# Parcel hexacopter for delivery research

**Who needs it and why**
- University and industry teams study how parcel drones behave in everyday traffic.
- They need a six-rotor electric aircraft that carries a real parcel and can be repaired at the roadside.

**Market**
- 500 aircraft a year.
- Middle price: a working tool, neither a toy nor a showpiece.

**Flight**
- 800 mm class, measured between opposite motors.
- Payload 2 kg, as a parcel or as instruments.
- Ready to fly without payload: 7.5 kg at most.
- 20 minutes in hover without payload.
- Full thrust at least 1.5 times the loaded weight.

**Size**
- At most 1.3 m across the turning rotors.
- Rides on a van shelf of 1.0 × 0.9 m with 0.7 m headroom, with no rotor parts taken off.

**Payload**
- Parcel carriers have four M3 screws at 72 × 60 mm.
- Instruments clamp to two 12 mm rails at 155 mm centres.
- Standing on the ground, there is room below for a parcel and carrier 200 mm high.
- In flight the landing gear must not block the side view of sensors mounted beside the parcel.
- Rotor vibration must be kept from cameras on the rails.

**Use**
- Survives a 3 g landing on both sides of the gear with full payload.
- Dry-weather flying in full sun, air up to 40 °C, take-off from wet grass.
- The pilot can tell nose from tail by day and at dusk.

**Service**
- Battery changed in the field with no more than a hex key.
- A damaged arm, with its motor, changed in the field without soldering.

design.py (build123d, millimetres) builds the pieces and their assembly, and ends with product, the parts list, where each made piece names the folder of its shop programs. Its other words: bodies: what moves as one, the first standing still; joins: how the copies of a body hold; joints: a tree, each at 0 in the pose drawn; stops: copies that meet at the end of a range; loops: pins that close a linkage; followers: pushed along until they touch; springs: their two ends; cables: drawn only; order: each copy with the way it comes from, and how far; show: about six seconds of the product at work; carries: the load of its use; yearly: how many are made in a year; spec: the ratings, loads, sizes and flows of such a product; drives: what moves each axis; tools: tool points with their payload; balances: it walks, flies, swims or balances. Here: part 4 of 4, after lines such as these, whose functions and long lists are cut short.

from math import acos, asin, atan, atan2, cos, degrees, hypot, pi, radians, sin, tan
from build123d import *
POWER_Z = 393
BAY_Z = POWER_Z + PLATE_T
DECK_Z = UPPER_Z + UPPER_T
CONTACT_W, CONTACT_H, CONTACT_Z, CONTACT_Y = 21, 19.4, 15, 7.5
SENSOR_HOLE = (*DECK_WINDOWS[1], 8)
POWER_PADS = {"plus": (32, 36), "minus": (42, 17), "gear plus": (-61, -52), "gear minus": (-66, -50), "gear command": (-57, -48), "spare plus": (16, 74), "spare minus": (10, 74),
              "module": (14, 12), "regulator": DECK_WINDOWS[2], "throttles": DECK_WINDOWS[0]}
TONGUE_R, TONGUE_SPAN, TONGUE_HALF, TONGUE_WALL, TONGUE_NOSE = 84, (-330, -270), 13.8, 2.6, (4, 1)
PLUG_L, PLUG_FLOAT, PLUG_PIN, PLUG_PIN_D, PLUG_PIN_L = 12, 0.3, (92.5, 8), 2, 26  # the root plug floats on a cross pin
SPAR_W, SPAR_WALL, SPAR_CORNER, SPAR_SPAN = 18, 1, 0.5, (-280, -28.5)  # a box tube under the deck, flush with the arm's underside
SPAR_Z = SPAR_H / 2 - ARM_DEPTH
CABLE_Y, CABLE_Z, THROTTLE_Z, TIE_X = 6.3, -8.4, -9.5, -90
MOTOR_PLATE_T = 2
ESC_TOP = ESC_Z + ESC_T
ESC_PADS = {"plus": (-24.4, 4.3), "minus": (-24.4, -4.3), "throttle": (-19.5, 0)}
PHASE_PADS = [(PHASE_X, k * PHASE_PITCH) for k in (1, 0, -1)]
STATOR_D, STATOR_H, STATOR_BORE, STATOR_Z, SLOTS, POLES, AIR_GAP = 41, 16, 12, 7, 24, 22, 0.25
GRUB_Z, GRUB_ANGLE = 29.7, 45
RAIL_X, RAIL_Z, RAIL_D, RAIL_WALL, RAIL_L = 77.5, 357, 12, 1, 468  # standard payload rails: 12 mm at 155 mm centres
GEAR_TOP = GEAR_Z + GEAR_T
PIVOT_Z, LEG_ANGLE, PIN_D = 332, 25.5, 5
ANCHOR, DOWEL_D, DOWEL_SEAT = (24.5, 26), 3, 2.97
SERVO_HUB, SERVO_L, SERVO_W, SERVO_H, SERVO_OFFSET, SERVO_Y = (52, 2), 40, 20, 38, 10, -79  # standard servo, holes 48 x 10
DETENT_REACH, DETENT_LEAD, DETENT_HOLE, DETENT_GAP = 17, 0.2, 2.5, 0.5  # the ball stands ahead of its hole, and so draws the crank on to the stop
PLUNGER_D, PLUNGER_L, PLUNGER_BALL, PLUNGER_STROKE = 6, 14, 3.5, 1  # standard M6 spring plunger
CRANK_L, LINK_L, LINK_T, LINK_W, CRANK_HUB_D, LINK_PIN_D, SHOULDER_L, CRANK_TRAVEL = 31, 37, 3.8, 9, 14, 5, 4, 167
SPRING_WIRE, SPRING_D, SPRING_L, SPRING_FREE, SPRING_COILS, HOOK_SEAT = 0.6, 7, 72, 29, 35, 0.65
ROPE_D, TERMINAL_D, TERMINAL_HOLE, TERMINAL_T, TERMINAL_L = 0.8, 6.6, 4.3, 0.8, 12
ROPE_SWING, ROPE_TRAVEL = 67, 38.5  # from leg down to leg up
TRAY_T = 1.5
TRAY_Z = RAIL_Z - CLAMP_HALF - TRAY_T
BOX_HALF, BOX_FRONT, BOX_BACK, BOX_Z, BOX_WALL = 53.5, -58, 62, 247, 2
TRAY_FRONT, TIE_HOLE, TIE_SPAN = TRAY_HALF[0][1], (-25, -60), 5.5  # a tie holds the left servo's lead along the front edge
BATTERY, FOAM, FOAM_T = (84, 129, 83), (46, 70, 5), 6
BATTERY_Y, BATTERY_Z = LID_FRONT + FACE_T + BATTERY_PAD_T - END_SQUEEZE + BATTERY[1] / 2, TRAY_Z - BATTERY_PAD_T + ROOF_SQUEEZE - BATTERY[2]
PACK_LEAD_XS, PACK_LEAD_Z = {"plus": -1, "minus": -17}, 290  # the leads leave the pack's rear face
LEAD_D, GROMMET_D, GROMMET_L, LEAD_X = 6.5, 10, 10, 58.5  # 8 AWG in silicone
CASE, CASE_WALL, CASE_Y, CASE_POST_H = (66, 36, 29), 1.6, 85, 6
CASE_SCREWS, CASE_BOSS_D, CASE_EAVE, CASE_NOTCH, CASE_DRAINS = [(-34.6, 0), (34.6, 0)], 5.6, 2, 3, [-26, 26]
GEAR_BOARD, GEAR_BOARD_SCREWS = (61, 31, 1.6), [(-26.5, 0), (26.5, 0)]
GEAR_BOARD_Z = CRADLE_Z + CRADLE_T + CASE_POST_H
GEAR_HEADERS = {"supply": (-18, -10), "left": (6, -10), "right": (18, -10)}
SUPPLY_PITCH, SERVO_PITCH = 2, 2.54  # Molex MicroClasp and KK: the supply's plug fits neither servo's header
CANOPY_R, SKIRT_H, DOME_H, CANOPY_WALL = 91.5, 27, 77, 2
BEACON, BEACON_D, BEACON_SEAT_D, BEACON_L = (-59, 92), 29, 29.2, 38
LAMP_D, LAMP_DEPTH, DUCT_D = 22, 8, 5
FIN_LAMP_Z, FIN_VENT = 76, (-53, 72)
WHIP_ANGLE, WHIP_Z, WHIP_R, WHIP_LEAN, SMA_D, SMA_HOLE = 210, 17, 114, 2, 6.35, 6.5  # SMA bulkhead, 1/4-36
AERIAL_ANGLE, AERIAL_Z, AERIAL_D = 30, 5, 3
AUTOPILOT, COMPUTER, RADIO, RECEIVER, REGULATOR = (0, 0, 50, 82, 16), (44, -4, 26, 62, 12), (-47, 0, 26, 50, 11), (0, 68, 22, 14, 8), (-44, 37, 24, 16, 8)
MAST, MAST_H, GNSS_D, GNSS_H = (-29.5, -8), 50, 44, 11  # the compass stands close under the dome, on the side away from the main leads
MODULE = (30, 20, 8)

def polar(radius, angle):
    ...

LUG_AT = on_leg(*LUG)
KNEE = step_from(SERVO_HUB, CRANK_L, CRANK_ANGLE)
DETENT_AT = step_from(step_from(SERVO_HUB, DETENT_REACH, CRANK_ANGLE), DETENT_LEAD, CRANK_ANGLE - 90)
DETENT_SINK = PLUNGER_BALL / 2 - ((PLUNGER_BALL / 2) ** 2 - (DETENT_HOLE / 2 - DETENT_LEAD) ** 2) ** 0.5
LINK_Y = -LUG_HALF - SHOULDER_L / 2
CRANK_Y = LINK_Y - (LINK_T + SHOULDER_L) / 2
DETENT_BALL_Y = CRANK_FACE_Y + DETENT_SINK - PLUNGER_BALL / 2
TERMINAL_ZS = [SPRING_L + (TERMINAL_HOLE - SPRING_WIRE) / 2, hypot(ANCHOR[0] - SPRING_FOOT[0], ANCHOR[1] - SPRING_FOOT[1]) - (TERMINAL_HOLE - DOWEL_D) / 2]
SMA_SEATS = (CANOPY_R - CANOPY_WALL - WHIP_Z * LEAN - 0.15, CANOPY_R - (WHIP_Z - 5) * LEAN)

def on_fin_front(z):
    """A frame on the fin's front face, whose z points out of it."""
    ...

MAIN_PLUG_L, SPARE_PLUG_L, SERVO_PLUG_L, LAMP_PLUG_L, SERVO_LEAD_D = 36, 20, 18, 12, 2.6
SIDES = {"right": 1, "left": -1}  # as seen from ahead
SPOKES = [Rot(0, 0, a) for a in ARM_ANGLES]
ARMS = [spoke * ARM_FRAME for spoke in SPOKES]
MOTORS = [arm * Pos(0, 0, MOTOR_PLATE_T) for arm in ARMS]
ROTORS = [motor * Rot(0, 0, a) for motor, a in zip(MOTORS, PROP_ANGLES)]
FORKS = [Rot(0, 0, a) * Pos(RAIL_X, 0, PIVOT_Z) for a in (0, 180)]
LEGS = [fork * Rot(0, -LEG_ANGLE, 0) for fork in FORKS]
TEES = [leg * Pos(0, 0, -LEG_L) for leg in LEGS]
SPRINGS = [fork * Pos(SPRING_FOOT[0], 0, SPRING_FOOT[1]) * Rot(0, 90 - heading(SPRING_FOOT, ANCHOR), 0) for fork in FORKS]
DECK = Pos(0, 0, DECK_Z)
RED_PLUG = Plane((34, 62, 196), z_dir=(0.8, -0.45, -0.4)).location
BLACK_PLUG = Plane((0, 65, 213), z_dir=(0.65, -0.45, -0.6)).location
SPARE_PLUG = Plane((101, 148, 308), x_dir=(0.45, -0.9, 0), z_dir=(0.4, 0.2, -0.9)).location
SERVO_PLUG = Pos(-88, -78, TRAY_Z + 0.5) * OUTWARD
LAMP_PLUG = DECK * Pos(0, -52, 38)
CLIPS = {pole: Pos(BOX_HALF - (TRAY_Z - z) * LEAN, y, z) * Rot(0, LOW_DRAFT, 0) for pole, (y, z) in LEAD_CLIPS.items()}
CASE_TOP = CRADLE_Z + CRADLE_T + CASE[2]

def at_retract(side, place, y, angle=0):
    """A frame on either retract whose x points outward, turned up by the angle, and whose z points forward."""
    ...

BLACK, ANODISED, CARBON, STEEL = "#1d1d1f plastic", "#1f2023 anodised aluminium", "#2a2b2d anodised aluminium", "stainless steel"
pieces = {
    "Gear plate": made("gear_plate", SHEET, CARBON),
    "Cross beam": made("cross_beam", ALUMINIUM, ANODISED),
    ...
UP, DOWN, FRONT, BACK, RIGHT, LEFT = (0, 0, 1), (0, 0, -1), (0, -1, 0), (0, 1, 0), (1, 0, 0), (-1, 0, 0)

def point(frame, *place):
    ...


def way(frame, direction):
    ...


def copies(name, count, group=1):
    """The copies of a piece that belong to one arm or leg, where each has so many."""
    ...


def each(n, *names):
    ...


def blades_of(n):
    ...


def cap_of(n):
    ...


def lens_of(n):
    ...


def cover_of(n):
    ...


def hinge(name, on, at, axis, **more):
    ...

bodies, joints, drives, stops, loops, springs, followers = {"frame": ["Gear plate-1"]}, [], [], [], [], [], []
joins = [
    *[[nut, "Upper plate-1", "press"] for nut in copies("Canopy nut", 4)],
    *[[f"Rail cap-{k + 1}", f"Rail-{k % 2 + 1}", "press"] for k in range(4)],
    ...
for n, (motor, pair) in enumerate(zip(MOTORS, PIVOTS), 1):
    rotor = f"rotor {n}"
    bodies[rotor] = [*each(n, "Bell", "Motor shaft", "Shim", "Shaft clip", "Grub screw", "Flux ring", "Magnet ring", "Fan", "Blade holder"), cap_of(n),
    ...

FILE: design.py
for n, (name, side) in enumerate(SIDES.items(), 1):
    crank_body, link_body, leg_body, eye_body, rope_body, ball_body = (f"{name} {body}" for body in ("crank", "link", "leg", "anchor eye", "rope end", "detent"))
    lift, spring = (0, -side, 0), SPRINGS[n - 1]
    bodies[crank_body] = each(n, "Crank", "Servo output", "Crank washer", "Crank screw")
    bodies[eye_body], bodies[rope_body], bodies[ball_body] = each(n, "Anchor terminal"), each(n, "Spring terminal"), each(n, "Detent ball")
    bodies[link_body] = each(n, "Link", "Knee screw")
    bodies[leg_body] = [*each(n, "Leg socket", "Lug screw", "Socket screw", "Cross bolt", "Cross nut", "Leg tube", "Collar", "Collar screw", "Collar nut", "Tee", "Tee bolt", "Skid bolt", "Skid", "Assist spring"),
                        *copies("Pivot bush", 2, n), *copies("Cross washer", 2, n), *copies("Tee nut", 2, n), *copies("Skid end", 2, n)]
    joints += [
        hinge(crank_body, "frame", point(at_retract(side, SERVO_HUB, CRANK_Y)), lift, range=[0, CRANK_TRAVEL], lifted=True),
        hinge(link_body, crank_body, point(at_retract(side, KNEE, CRANK_Y)), lift),
        hinge(leg_body, "frame", point(FORKS[n - 1]), lift),
        {"name": ball_body, "type": "slide", "on": "frame", "moves": ball_body, "at": point(at_retract(side, DETENT_AT, DETENT_BALL_Y)), "axis": list(BACK),
         "range": [-DETENT_GAP - DETENT_SINK, PLUNGER_STROKE - DETENT_GAP - DETENT_SINK]},
        hinge(eye_body, "frame", point(at_retract(side, ANCHOR, 0)), lift, range=[0, ROPE_SWING], slack=True),
        {"name": rope_body, "type": "slide", "on": leg_body, "moves": rope_body, "at": point(spring, 0, 0, TERMINAL_ZS[0] + TERMINAL_L), "axis": way(spring, DOWN), "range": [0, ROPE_TRAVEL], "slack": True},
    ]
    loops.append({"between": [link_body, leg_body], "at": point(at_retract(side, LUG_AT, LINK_Y)), "axis": list(lift)})
    stops.append({"joint": crank_body, "at": 0, "between": each(n, "Crank", "Stop post")})
    followers.append({"joint": ball_body, "between": each(n, "Detent ball", "Crank"), "toward": 1})
    drives.append({"joint": crank_body, "by": each(n, "Servo case", "Servo output"), "rated": 1, "peak": 2, "speed": 52, "brake": False})
    springs.append({"copy": f"Assist spring-{n}", "from": [leg_body, point(spring)], "to": [rope_body, point(spring, 0, 0, SPRING_L)]})
    joins += [
        *[[bush, f"Leg socket-{n}", "press"] for bush in copies("Pivot bush", 2, n)],
        *[[pin, f"Servo block-{n}", "press"] for pin in copies("Shear pin", 2, n)],
        *[[f"Tee-{n}", tube, "glue"] for tube in each(n, "Leg tube", "Skid")],
        *[[end, f"Skid-{n}", "press"] for end in copies("Skid end", 2, n)],
        [*each(n, "Anchor pin", "Retract fork"), "press"],
        [*each(n, "Crank bush", "Servo plate"), "press"],
        [*each(n, "Retract fork", "Rail"), "clamp"],
        [*each(n, "Leg socket", "Leg tube"), "clamp"],
        [*each(n, "Collar", "Leg tube"), "clamp"],
    ]

# ---------------------------------------------------------------- order of assembly


def put(names, direction, travel=40):
    return {"put": [names] if isinstance(names, str) else names, "from": list(direction), "travel": travel}


def built_aside(name, steps, direction, travel):
    return [{"group": name, "steps": steps}, put(f"@{name}", direction, travel)]


def arm_steps(n):
    """One drive module. With its latch pin and the damper knobs off it pulls out over its stirrup, which tips the upper body up by 8 mm on that side.
    The controller comes with its socket, light and wires soldered on. The wires are drawn through the spar, the motor plugs in as the pod is closed, and then the root plug is soldered on."""
    rotor, up, down = ROTORS[n - 1], way(ARMS[n - 1], UP), way(ARMS[n - 1], DOWN)
    lower, upper = zip(copies("Bearing outer ring", 2, n), copies("Bearing inner ring", 2, n))
    bell = [{"put": [f"Bell-{n}"]}, put(f"Motor shaft-{n}", down), put(f"Grub screw-{n}", way(rotor, (*polar(1, GRUB_ANGLE), 0))), put(f"Flux ring-{n}", down), put(f"Magnet ring-{n}", down)]
    motor = [
        {"put": [f"Motor base-{n}"]}, put(list(lower), down), put(list(upper), up), put(f"Stator-{n}", up),
        *built_aside(f"bell {n}", bell, up, 50),
        put(f"Shim-{n}", down), {"put": [f"Shaft clip-{n}"], "path": [way(rotor, (-4.8, 0, 0)), way(rotor, (0, 0, -20))]},
        put(f"Motor plate-{n}", down), put(copies("Motor screw", 4, n), down), put(copies("Phase sleeve", 3, n), down), put(f"Phase plug-{n}", down),
    ]
    controller = built_aside(f"controller {n}", [{"put": [f"Speed controller-{n}"]}, put(f"Phase socket-{n}", up), put(f"Pod light-{n}", down)], up, 40)
    pod = [{"put": [cover_of(n)]}, put(lens_of(n), down), *controller, put(f"Thermal pad-{n}", up), put(f"Heat sink-{n}", up), put(copies("Sink screw", 2, n), up)]
    module = [
        {"put": [f"Arm-{n}"]}, put(f"Arm spar-{n}", down), *built_aside(f"motor {n}", motor, up, 40), *built_aside(f"pod {n}", pod, down, 40),
        put(copies("Pod bolt", 4, n), down), put(copies("Pod nut", 4, n), up),
        put(f"Root plug-{n}", DOWN), put(f"Plug pin-{n}", way(SPOKES[n - 1], BACK)), {"put": [f"Cable tie-{n}"], "in_place": "tied"},
    ]
    return built_aside(f"arm {n}", module, way(SPOKES[n - 1], RIGHT), 70)


def propeller_steps(n):
    up, washers = way(ARMS[n - 1], UP), copies("Blade washer", 4, n)
    holder = [{"put": [f"Blade holder-{n}"]}, put(copies("Blade screw", 2, n), way(ARMS[n - 1], DOWN))]
    stack = [copies("Holder screw", 2, n), washers[:2], blades_of(n), washers[2:], copies("Blade spring", 2, n), cap_of(n), copies("Hub screw", 2, n), copies("Blade nut", 2, n)]
    return [put(f"Fan-{n}", up), *built_aside(f"holder {n}", holder, up, 40), *[put(names, up) for names in stack]]


def damper_steps(n):
    steps = [{"put": [f"Damper seat-{n}"]}, put(f"Damper-{n}", UP), put(f"Stirrup-{n}", UP), put(f"Keeper washer-{n}", DOWN), put(f"Keeper screw-{n}", DOWN)]
    return [*built_aside(f"damper {n}", steps, UP, 30), put(copies("Damper seat screw", 2, n), DOWN)]


def retract_steps(n):
    leg, (front_bush, back_bush) = LEGS[n - 1], copies("Pivot bush", 2, n)
    socket = [{"put": [f"Leg socket-{n}"]}, put(front_bush, way(leg, FRONT)), put(back_bush, way(leg, BACK))]
    servo = [
        {"put": [f"Servo plate-{n}"]}, put(f"Crank bush-{n}", BACK), put(f"Stop post-{n}", BACK), put(f"Stop screw-{n}", BACK),
        *built_aside(f"brace {n}", [{"put": [f"Link-{n}"]}, put(f"Crank-{n}", FRONT), put(f"Knee screw-{n}", FRONT)], BACK, 20),
        put(each(n, "Detent body", "Detent ball"), FRONT), put(copies("Servo spacer", 4, n), FRONT), put(each(n, "Servo case", "Servo output"), FRONT, 60), put(copies("Servo screw", 4, n), FRONT, 60),
        put(f"Crank washer-{n}", BACK), put(f"Crank screw-{n}", BACK),
    ]
    steps = [
        {"put": [f"Retract fork-{n}"]}, put(f"Anchor terminal-{n}", DOWN), put(f"Anchor pin-{n}", BACK),
        *built_aside(f"socket {n}", socket, way(leg, DOWN), 40),
        put(f"Pivot pin-{n}", BACK), put(f"Pivot clip-{n}", way(FORKS[n - 1], RIGHT), 60),
        *built_aside(f"block {n}", [{"put": [f"Servo block-{n}"]}, put(copies("Shear pin", 2, n), FRONT)], FRONT, 40),
        *built_aside(f"servo {n}", servo, FRONT, 50),
        put(copies("Servo plate screw", 2, n), FRONT, 80), put(f"Lug screw-{n}", FRONT),
    ]
    return [*built_aside(f"retract {n}", steps, DOWN, 40), put(f"Fork screw-{n}", UP)]


def leg_steps(n):
    out, inward, front, back, up, down = (way(LEGS[n - 1], d) for d in (RIGHT, LEFT, FRONT, BACK, UP, DOWN))
    front_end, back_end = copies("Skid end", 2, n)
    steps = [
        {"put": [f"Tee-{n}"]}, put(f"Skid-{n}", front, 240), put(f"Leg tube-{n}", up), put(each(n, "Tee bolt", "Skid bolt"), out), put(copies("Tee nut", 2, n), inward),
        put(front_end, front), put(back_end, back), put(f"Collar-{n}", up, 190), put(f"Collar screw-{n}", front), put(f"Collar nut-{n}", back),
    ]
    washers = [put(washer, side) for washer, side in zip(copies("Cross washer", 2, n), (front, back))]
    return [*built_aside(f"leg {n}", steps, down, 60), *washers, put(each(n, "Cross bolt", "Socket screw"), front), put(f"Cross nut-{n}", back), put(f"Spring terminal-{n}", out), put(f"Assist spring-{n}", out)]


upper_plate_steps = [{"put": ["Upper plate-1"]}, put(copies("Canopy nut", 4), DOWN), put(copies("Deck grommet", 3), UP), put("Mast-1", UP), put("Mast screw-1", DOWN)]
canopy_steps = [
    {"put": ["Canopy-1"]}, {"put": ["Status lamp-1"], "path": [[0, 12, 0], [0, 0, -100]]},
    *built_aside("beacon", [{"put": ["Beacon barrel-1"]}, put("Beacon sleeve-1", DOWN)], RIGHT, 40),
    put("Beacon screw-1", FRONT), put("Beacon lamp-1", RIGHT), put("Beacon lamp-2", LEFT),
    {"put": ["Antenna socket-1"], "path": [[*polar(-20, WHIP_ANGLE), 0], [0, 0, -40]]}, put("Antenna nut-1", (*polar(1, WHIP_ANGLE), 0)), put("Receiver aerial-1", (*polar(1, AERIAL_ANGLE), 0)),
]
upper_body_steps = [
    {"put": ["Power plate-1"]}, put(copies("Latch nut", 6), DOWN), put(copies("Root socket", 6), UP), put("Power module-1", DOWN), put(copies("Lead grommet", 2), DOWN),
    put(copies("Plate spacer", 6), UP), put(copies("Spacer screw", 6), DOWN), put(copies("Arm seat", 6), UP),
    *built_aside("upper plate", upper_plate_steps, UP, 40),
    put(copies("Spacer screw", 6, 2), UP), put(copies("Seat bolt", 18), UP), put(copies("Seat nut", 18), DOWN),
    *[step for n in range(1, 7) for step in (*arm_steps(n), put(f"Latch washer-{n}", UP), put(f"Latch pin-{n}", UP))],
    put("Foam pad-1", UP), put(each(1, "Autopilot", "Research computer", "Telemetry radio", "Control receiver", "Regulator"), UP), put("Navigation module-1", UP),
]
cradle_steps = [
    {"put": ["Cradle-1"]}, put("Controller case-1", UP), put("Retract controller-1", UP), put(copies("Board screw", 2), UP), put("Controller lid-1", UP), put(copies("Case screw", 2), UP),
]
box_steps = [
    {"put": ["Battery box-1"]}, put(copies("Payload insert", 4), DOWN), put("Battery pad-2", FRONT, 130), *built_aside("tray", [{"put": ["Tray-1"]}, put("Battery pad-3", DOWN)], UP, 40),
    put(copies("Box screw", 4), UP), {"put": copies("Strap", 2), "in_place": "tied"}, put(copies("Lead clip", 2), RIGHT),
    put(copies("Rail clamp", 4, 2), UP), put(copies("Tray screw", 2), DOWN), *built_aside("cradle", cradle_steps, DOWN, 110), put(copies("Cradle screw", 2), DOWN, 70),
]
lid_steps = [{"put": ["Box lid-1"]}, put("Lid insert-1", RIGHT), put("Lid insert-2", LEFT), put("Lid face-1", FRONT), put(copies("Face screw", 4), FRONT), put("Battery pad-1", BACK)]
# Each rail clamp is seated on its key with its screw started; the screws are drawn tight once the rails are through.
order = [
    {"put": ["Gear plate-1"]},
    *[step for n in range(1, 7) for step in damper_steps(n)],
    put("Cross beam-1", UP), *retract_steps(1), *retract_steps(2),
    put(copies("Rail clamp", 4), DOWN), put(copies("Clamp screw", 4) + copies("Beam screw", 2), UP),
    *built_aside("box", box_steps, DOWN, 120),
    put(copies("Rail", 2), FRONT, 480), put(copies("Rail cap", 2), FRONT), put(copies("Rail cap", 2, 2), BACK),
    *leg_steps(1), *leg_steps(2),
    *built_aside("upper body", upper_body_steps, UP, 60), put(copies("Knob washer", 6), UP), put(copies("Damper knob", 6), UP),
    put("Canopy plug-1", UP), *built_aside("canopy", canopy_steps, UP, 80), put(copies("Canopy screw", 4), UP, 80), put("Whip antenna-1", (*polar(1, WHIP_ANGLE), 0)),
    *[step for n in range(1, 7) for step in propeller_steps(n)],
    put("Battery-1", FRONT, 160), *built_aside("lid", lid_steps, FRONT, 50), put("Lid screw-1", RIGHT, 20), put("Lid screw-2", LEFT, 20),
    put(each(1, "Servo plug", "Spare plug", "Red main plug", "Black main plug"), DOWN),  # plugs come on their leads, and a mated pair is one piece
    {"put": ["Loom tie-1"], "in_place": "tied"},
]

# ---------------------------------------------------------------- cables

RED_WIRE, BLACK_WIRE, ORANGE_WIRE, PALE_WIRE = "#a51c24 plastic", "black rubber", "#e8902c plastic", "#c9c9c4 plastic"


def lead(d, finish, *corners):
    """A cable along straight runs; each corner is rounded as widely as its runs allow."""
    spots = [Vector(*c) for c in corners]
    runs = [b - a for a, b in zip(spots, spots[1:])]
    turns = [0, *[tan(radians(a.get_angle(b)) / 2) for a, b in zip(runs, runs[1:])], 0]
    radii = [run.length / max(turns[k] + turns[k + 1], 1e-6) for k, run in enumerate(runs)]
    marks = [(spots[0], runs[0])]
    for k in range(1, len(runs)):
        reach = turns[k] * min(radii[k - 1], radii[k], 12 * d)
        marks += [(spots[k] - runs[k - 1].normalized() * reach, runs[k - 1]), (spots[k] + runs[k].normalized() * reach, runs[k])]
    marks.append((spots[-1], runs[-1]))
    marks = [mark for k, mark in enumerate(marks) if k == 0 or (mark[0] - marks[k - 1][0]).length > 0.2]
    return {"d": d, "finish": finish, "through": [["frame", [round(v, 3) for v in spot], [round(v, 4) for v in run.normalized()]] for spot, run in marks]}


def arm_cables(spoke, arm):
    """Two 16 AWG supply wires and the throttle lead from the root plug through the spar to the controller, and the winding's three ends from the phase plug to the stator."""
    plug, level, (near, far, truss) = TONGUE_R + PLUG_L, BAY_Z + CONTACT_Z, (SPAR_SPAN[0] - 7, -232, -205)
    for pole, finish, side in (("plus", RED_WIRE, 1), ("minus", BLACK_WIRE, -1)):
        x, y = ESC_PADS[pole]
        yield lead(3, finish, point(spoke, plug, side * CONTACT_Y, level), point(spoke, plug + 6, side * CONTACT_Y, level), point(arm, near, side * CABLE_Y, SPAR_Z),
                   point(arm, far, side * CABLE_Y, SPAR_Z), point(arm, truss, y, CABLE_Z), point(arm, x - 4, y, CABLE_Z), point(arm, x, y, ESC_TOP + 1))
    x, y = ESC_PADS["throttle"]
    yield lead(1.2, PALE_WIRE, point(spoke, plug, 3, level - 4), point(spoke, plug + 6, CONTACT_Y, level - 5), point(arm, near, CABLE_Y, THROTTLE_Z),
               point(arm, far, CABLE_Y, THROTTLE_Z), point(arm, truss, y, THROTTLE_Z), point(arm, x - 4, y, THROTTLE_Z), point(arm, x, y, ESC_TOP))
    for x, y in PHASE_PADS:
        yield lead(2.4, BLACK_WIRE, point(arm, x, y, 0), point(arm, x, y, MOTOR_PLATE_T + STATOR_Z - 2))


def jumper(d, finish, start, end, height):
    """An arch between two sockets that face up, under the canopy."""
    return lead(d, finish, start, (*start[:2], DECK_Z + height), (*end[:2], DECK_Z + height), end)


def top_of(box, x=0, y=0):
    return box[0] + x, box[1] + y, DECK_Z + box[4] + (FOAM_T if box is AUTOPILOT else 0)


def under(pad):
    return (*POWER_PADS[pad], POWER_Z)


def over_deck(*spots):
    return [(x, y, DECK_Z + z) for x, y, z in spots]


def main_leads(pole, finish, plug, reach, *bight):
    """From the pack's rear face down to its plug; and from the plug round a bight, up through the clip and past the tray to the power plate."""
    rear, (x, y) = (PACK_LEAD_XS[pole], BATTERY_Y + BATTERY[1] / 2, PACK_LEAD_Z), POWER_PADS[pole]
    clip = [point(CLIPS[pole], LEAD_X - BOX_HALF, 0, z) for z in (-24, -5, 5, 12)]
    yield lead(LEAD_D, finish, rear, (rear[0], rear[1] + 24, rear[2]), point(plug, 0, 0, -MAIN_PLUG_L / 2 - 14), point(plug, 0, 0, -MAIN_PLUG_L / 2))
    yield lead(LEAD_D, finish, point(plug, 0, 0, MAIN_PLUG_L / 2), point(plug, 0, 0, MAIN_PLUG_L / 2 + reach), *bight, *clip,
               (LEAD_X + 3, y + 1, TRAY_Z - 14), (LEAD_X + 3, y + 1, RAIL_Z), (x, y, GEAR_TOP + 2), (x, y, POWER_Z - GROMMET_L), under(pole))


def to_header(name, shift=0):
    """The last corners of a lead that runs back over the tray, hangs in a drip loop, and enters the controller's case under its lid."""
    x, y, wall, notch = GEAR_HEADERS[name][0] + shift, GEAR_HEADERS[name][1] + CASE_Y, CASE_Y + CASE[1] / 2, CASE_TOP - CASE_NOTCH / 2
    return (x, 30, LOOM_Z), (x, wall + 27, LOOM_Z), (x, wall + 27, notch - 8), (x, wall + 5, notch), (x, y, notch), (x, y, GEAR_BOARD_Z + GEAR_BOARD[2])


def servo_loop(side, reach, rise):
    end, z = RAIL_X + SERVO_HUB[0] + SERVO_L / 2 - SERVO_OFFSET, PIVOT_Z + SERVO_HUB[1]
    return (side * end, -62, z), (side * (end + reach), -62, z), (side * (end + reach), -62, z + rise), (side * (end - 14), -66, z + rise)


def pull_rope(side, spring):
    """Runs taut from the assist spring up to the fork's anchor pin."""
    ends = {f"{side} rope end": TERMINAL_ZS[0] + TERMINAL_L, f"{side} anchor eye": TERMINAL_ZS[1] - TERMINAL_L}
    return {"d": ROPE_D, "finish": STEEL, "through": [[body, point(spring, 0, 0, z), way(spring, UP)] for body, z in ends.items()]}


LOOM_Z = TRAY_Z + 7

# Rails and what they feed
#   22.2 V, 37 A in hover, 135 A peak: battery, 8 AWG leads, two AS150 plugs (the isolator; the radio disarms, there is no stop button), power plate.
#     Each speed controller, 23 A peak: root socket and plug, two 16 AWG wires. It has 660 uF and a surge clamp at its bridge, and limits its current by a shunt. Its logic supply feeds the pod light, 150 mA.
#     Each stator, 23 A peak: phase socket and plug, three wires; back EMF stands for an encoder, and there is no brake.
#     Behind a plug-in fuse each, at the power plate's rim: the spare XT60 plug (10 A), the retract controller (3 A) and the regulator (2 A).
#     Power module: pads ahead of the fuses, so that flight never hangs on one.
#   6 V, 3 A, from the retract controller: both servos with their potentiometers, by three-core leads.
#   5 V, 3 A, from the power module: autopilot; through its ports the navigation module, receiver, radio, strobes and status lamp.
#   5 V, 3 A, from the regulator: research computer.
#   Six throttles and the gear command: autopilot, eight-core lead, tracks of the power plate, signal pole of each root plug.
cables = [
    *[cable for spoke, frame in zip(SPOKES, ARMS) for cable in arm_cables(spoke, frame)],
    *main_leads("plus", RED_WIRE, RED_PLUG, 7, (74, 20, 180)),
    *main_leads("minus", BLACK_WIRE, BLACK_PLUG, 8, (57, -8, 184)),

    *[lead(2, finish, under(pad), (*POWER_PADS[pad], LOOM_Z + 3), (POWER_PADS[pad][0] + 22, 110, LOOM_Z + 3), (54, 148 - y, 343), (86, 148 - y, 340), point(SPARE_PLUG, y, 0, -8), point(SPARE_PLUG, y, 0, 0))
      for pad, finish, y in (("spare plus", RED_WIRE, 1.5), ("spare minus", BLACK_WIRE, -1.5))],
    *[lead(1.6, finish, under(pad), (POWER_PADS[pad][0] + 9, POWER_PADS[pad][1], GEAR_TOP + 6), (POWER_PADS[pad][0] + 9, POWER_PADS[pad][1], LOOM_Z), *to_header("supply", shift))
      for pad, finish, shift in (("gear minus", BLACK_WIRE, -SUPPLY_PITCH), ("gear plus", RED_WIRE, 0), ("gear command", BLACK_WIRE, SUPPLY_PITCH))],
    lead(SERVO_LEAD_D, ORANGE_WIRE, *servo_loop(1, 17, 26), (100, -70, TRAY_Z + 1), (64, -70, TRAY_Z + 1), (48, -70, LOOM_Z), (GEAR_HEADERS["right"][0], -70, LOOM_Z), *to_header("right")[1:]),
    lead(SERVO_LEAD_D, ORANGE_WIRE, *servo_loop(-1, 10, 19), point(SERVO_PLUG, 0, 0, -14), point(SERVO_PLUG)),
    lead(SERVO_LEAD_D, PALE_WIRE, point(SERVO_PLUG, 0, 0, SERVO_PLUG_L), (-58, -78, TRAY_Z + 0.5), *[(x, TRAY_FRONT - SERVO_LEAD_D / 2, TRAY_Z + TRAY_T / 2) for x in (-44, 30)],
         (54, TRAY_FRONT - 2, TRAY_Z + 5), (50, -44, LOOM_Z + 5), (12, -20, LOOM_Z + 5), *to_header("left")),
    lead(2, RED_WIRE, under("module"), (*POWER_PADS["module"], POWER_Z - 6.5), (18, POWER_PADS["plus"][1] - MODULE[1] / 2, POWER_Z - 6.5)),
    lead(2, BLACK_WIRE, *[(SENSOR_HOLE[0], POWER_PADS["plus"][1], POWER_Z - drop) for drop in (MODULE[2], 15)], (*SENSOR_HOLE[:2], POWER_Z - 15),
         *over_deck((*SENSOR_HOLE[:2], 33), (18, 22, 33)), top_of(AUTOPILOT, 18, 22)),
    jumper(3, PALE_WIRE, (*POWER_PADS["throttles"], BAY_Z), top_of(AUTOPILOT, 10, -28), 35),
    jumper(2, RED_WIRE, (*POWER_PADS["regulator"], BAY_Z), top_of(REGULATOR, 6), 18),
    jumper(2, RED_WIRE, top_of(REGULATOR, -6), top_of(COMPUTER, 0, -4), 42),
    jumper(2, BLACK_WIRE, top_of(COMPUTER, 0, -16), top_of(AUTOPILOT, 18, -14), 32),
    jumper(2, BLACK_WIRE, top_of(RADIO), top_of(AUTOPILOT, -18), 32),
    jumper(1.6, ORANGE_WIRE, top_of(RECEIVER, 4), top_of(AUTOPILOT, 4, 30), 30),
    lead(2, BLACK_WIRE, *over_deck((MAST[0] + GNSS_D / 2, MAST[1], MAST_H + 4), (2, MAST[1], MAST_H + 4)), top_of(AUTOPILOT, 2, MAST[1])),
    # The three leads to the canopy lie in loops: it lifts 80 mm, and then they are unplugged.
    lead(1.8, "#b08a5a plastic", *over_deck((RADIO[0], RADIO[1] - RADIO[3] / 2, 6), (RADIO[0], -44, 6), (-37, -44, WHIP_Z), (-37, 10, WHIP_Z), (-58, 10, WHIP_Z),
                                            (*polar(67, WHIP_ANGLE), WHIP_Z), (*polar(SMA_SEATS[0] - 7, WHIP_ANGLE), WHIP_Z))),
    lead(1.2, BLACK_WIRE, *over_deck((RECEIVER[0] + RECEIVER[2] / 2, RECEIVER[1], AERIAL_Z), (17, RECEIVER[1], AERIAL_Z), (40, 50, AERIAL_Z), (40, 34, 20), (40, 10, 20), (61, 10, 20),
                                     (*polar(70, AERIAL_ANGLE), AERIAL_Z), (*polar(CANOPY_R - 5, AERIAL_ANGLE), AERIAL_Z))),
    lead(2.4, PALE_WIRE, top_of(AUTOPILOT, -10, -33), *over_deck((-10, -33, 32), (-30, -22, 32), (-58, -32, 30), (-26, -62, 22), (0, -52, 14)), point(LAMP_PLUG)),
    *[lead(1.4, RED_WIRE, point(LAMP_PLUG, side * 3, 0, LAMP_PLUG_L), point(LAMP_PLUG, side * 3, 0, LAMP_PLUG_L + 4),
           *over_deck((side * 1.1, BEACON[0], 68), (side * 1.1, *BEACON), (side * (BEACON_L / 2 - LAMP_DEPTH), *BEACON))) for side in SIDES.values()],
    lead(1.2, PALE_WIRE, point(LAMP_PLUG, 0, 0, LAMP_PLUG_L), point(LAMP_PLUG, 0, 0, LAMP_PLUG_L + 4), *over_deck((0, -73, 56), (0, -73, FIN_LAMP_Z)),
         point(DECK * on_fin_front(FIN_LAMP_Z), 0, 0, -CANOPY_WALL - 5)),
    *[pull_rope(name, spring) for name, spring in zip(SIDES, SPRINGS)],
]


def flying(turns, gear_up):
    gear = {"crank": CRANK_TRAVEL, "anchor eye": ROPE_SWING, "rope end": ROPE_TRAVEL}
    return {**{f"rotor {n}": 360 * turns for n in range(1, 7)}, **{f"{name} {joint}": travel if gear_up else 0 for name in SIDES for joint, travel in gear.items()}}


def folded(angle):
    return {f"blade {n}{letter}": sign * angle for n in range(1, 7) for letter, sign in (("a", 1), ("b", -1))}


product = {
    "name": "Package delivery research hexacopter",
    "yearly": 500,
    "pieces": pieces,
    "bodies": bodies,
    "joins": joins,
    "joints": joints,
    "stops": stops,
    "loops": loops,
    "springs": springs,
    "followers": followers,
    "drives": drives,
    "tools": [{"on": "Battery box-1", "at": [0, 0, BOX_Z], "payload_kg": 2}],  # a parcel's carrier screws to the four inserts in the floor
    "carries": [{"on": ["Rail-1", "Rail-2"], "newtons": 20}, {"on": copies("Payload insert", 4), "newtons": 20}],
    "balances": True,
    "cables": cables,
    "order": order,
    "show": [
        {"move": folded(80), "seconds": 0.5},
        {"move": folded(0), "seconds": 0.5},
        {"move": flying(2, False), "seconds": 0.7, "steady": True},
        {"move": flying(12, True), "seconds": 3.1, "steady": True},
        {"move": flying(22, False), "seconds": 3.1, "steady": True},
    ],
    "spec": {
        "grams": 6200,  # airframe 3,800 g and battery 1,900 g; 500 g of canopy, box and avionics is an estimate
        "volts": 22.2, "watts": 820, "run_hours": 0.33,  # in hover
        "loads": [
            {"on": "Motor plate-1", "newtons": 25, "way": way(ARMS[0], UP), "at": point(MOTORS[0])},  # full thrust
            {"on": "Skid-1", "newtons": 120, "way": list(UP), "at": point(TEES[0])},  # landing at 3 g with 8 kg
        ],
    },
}
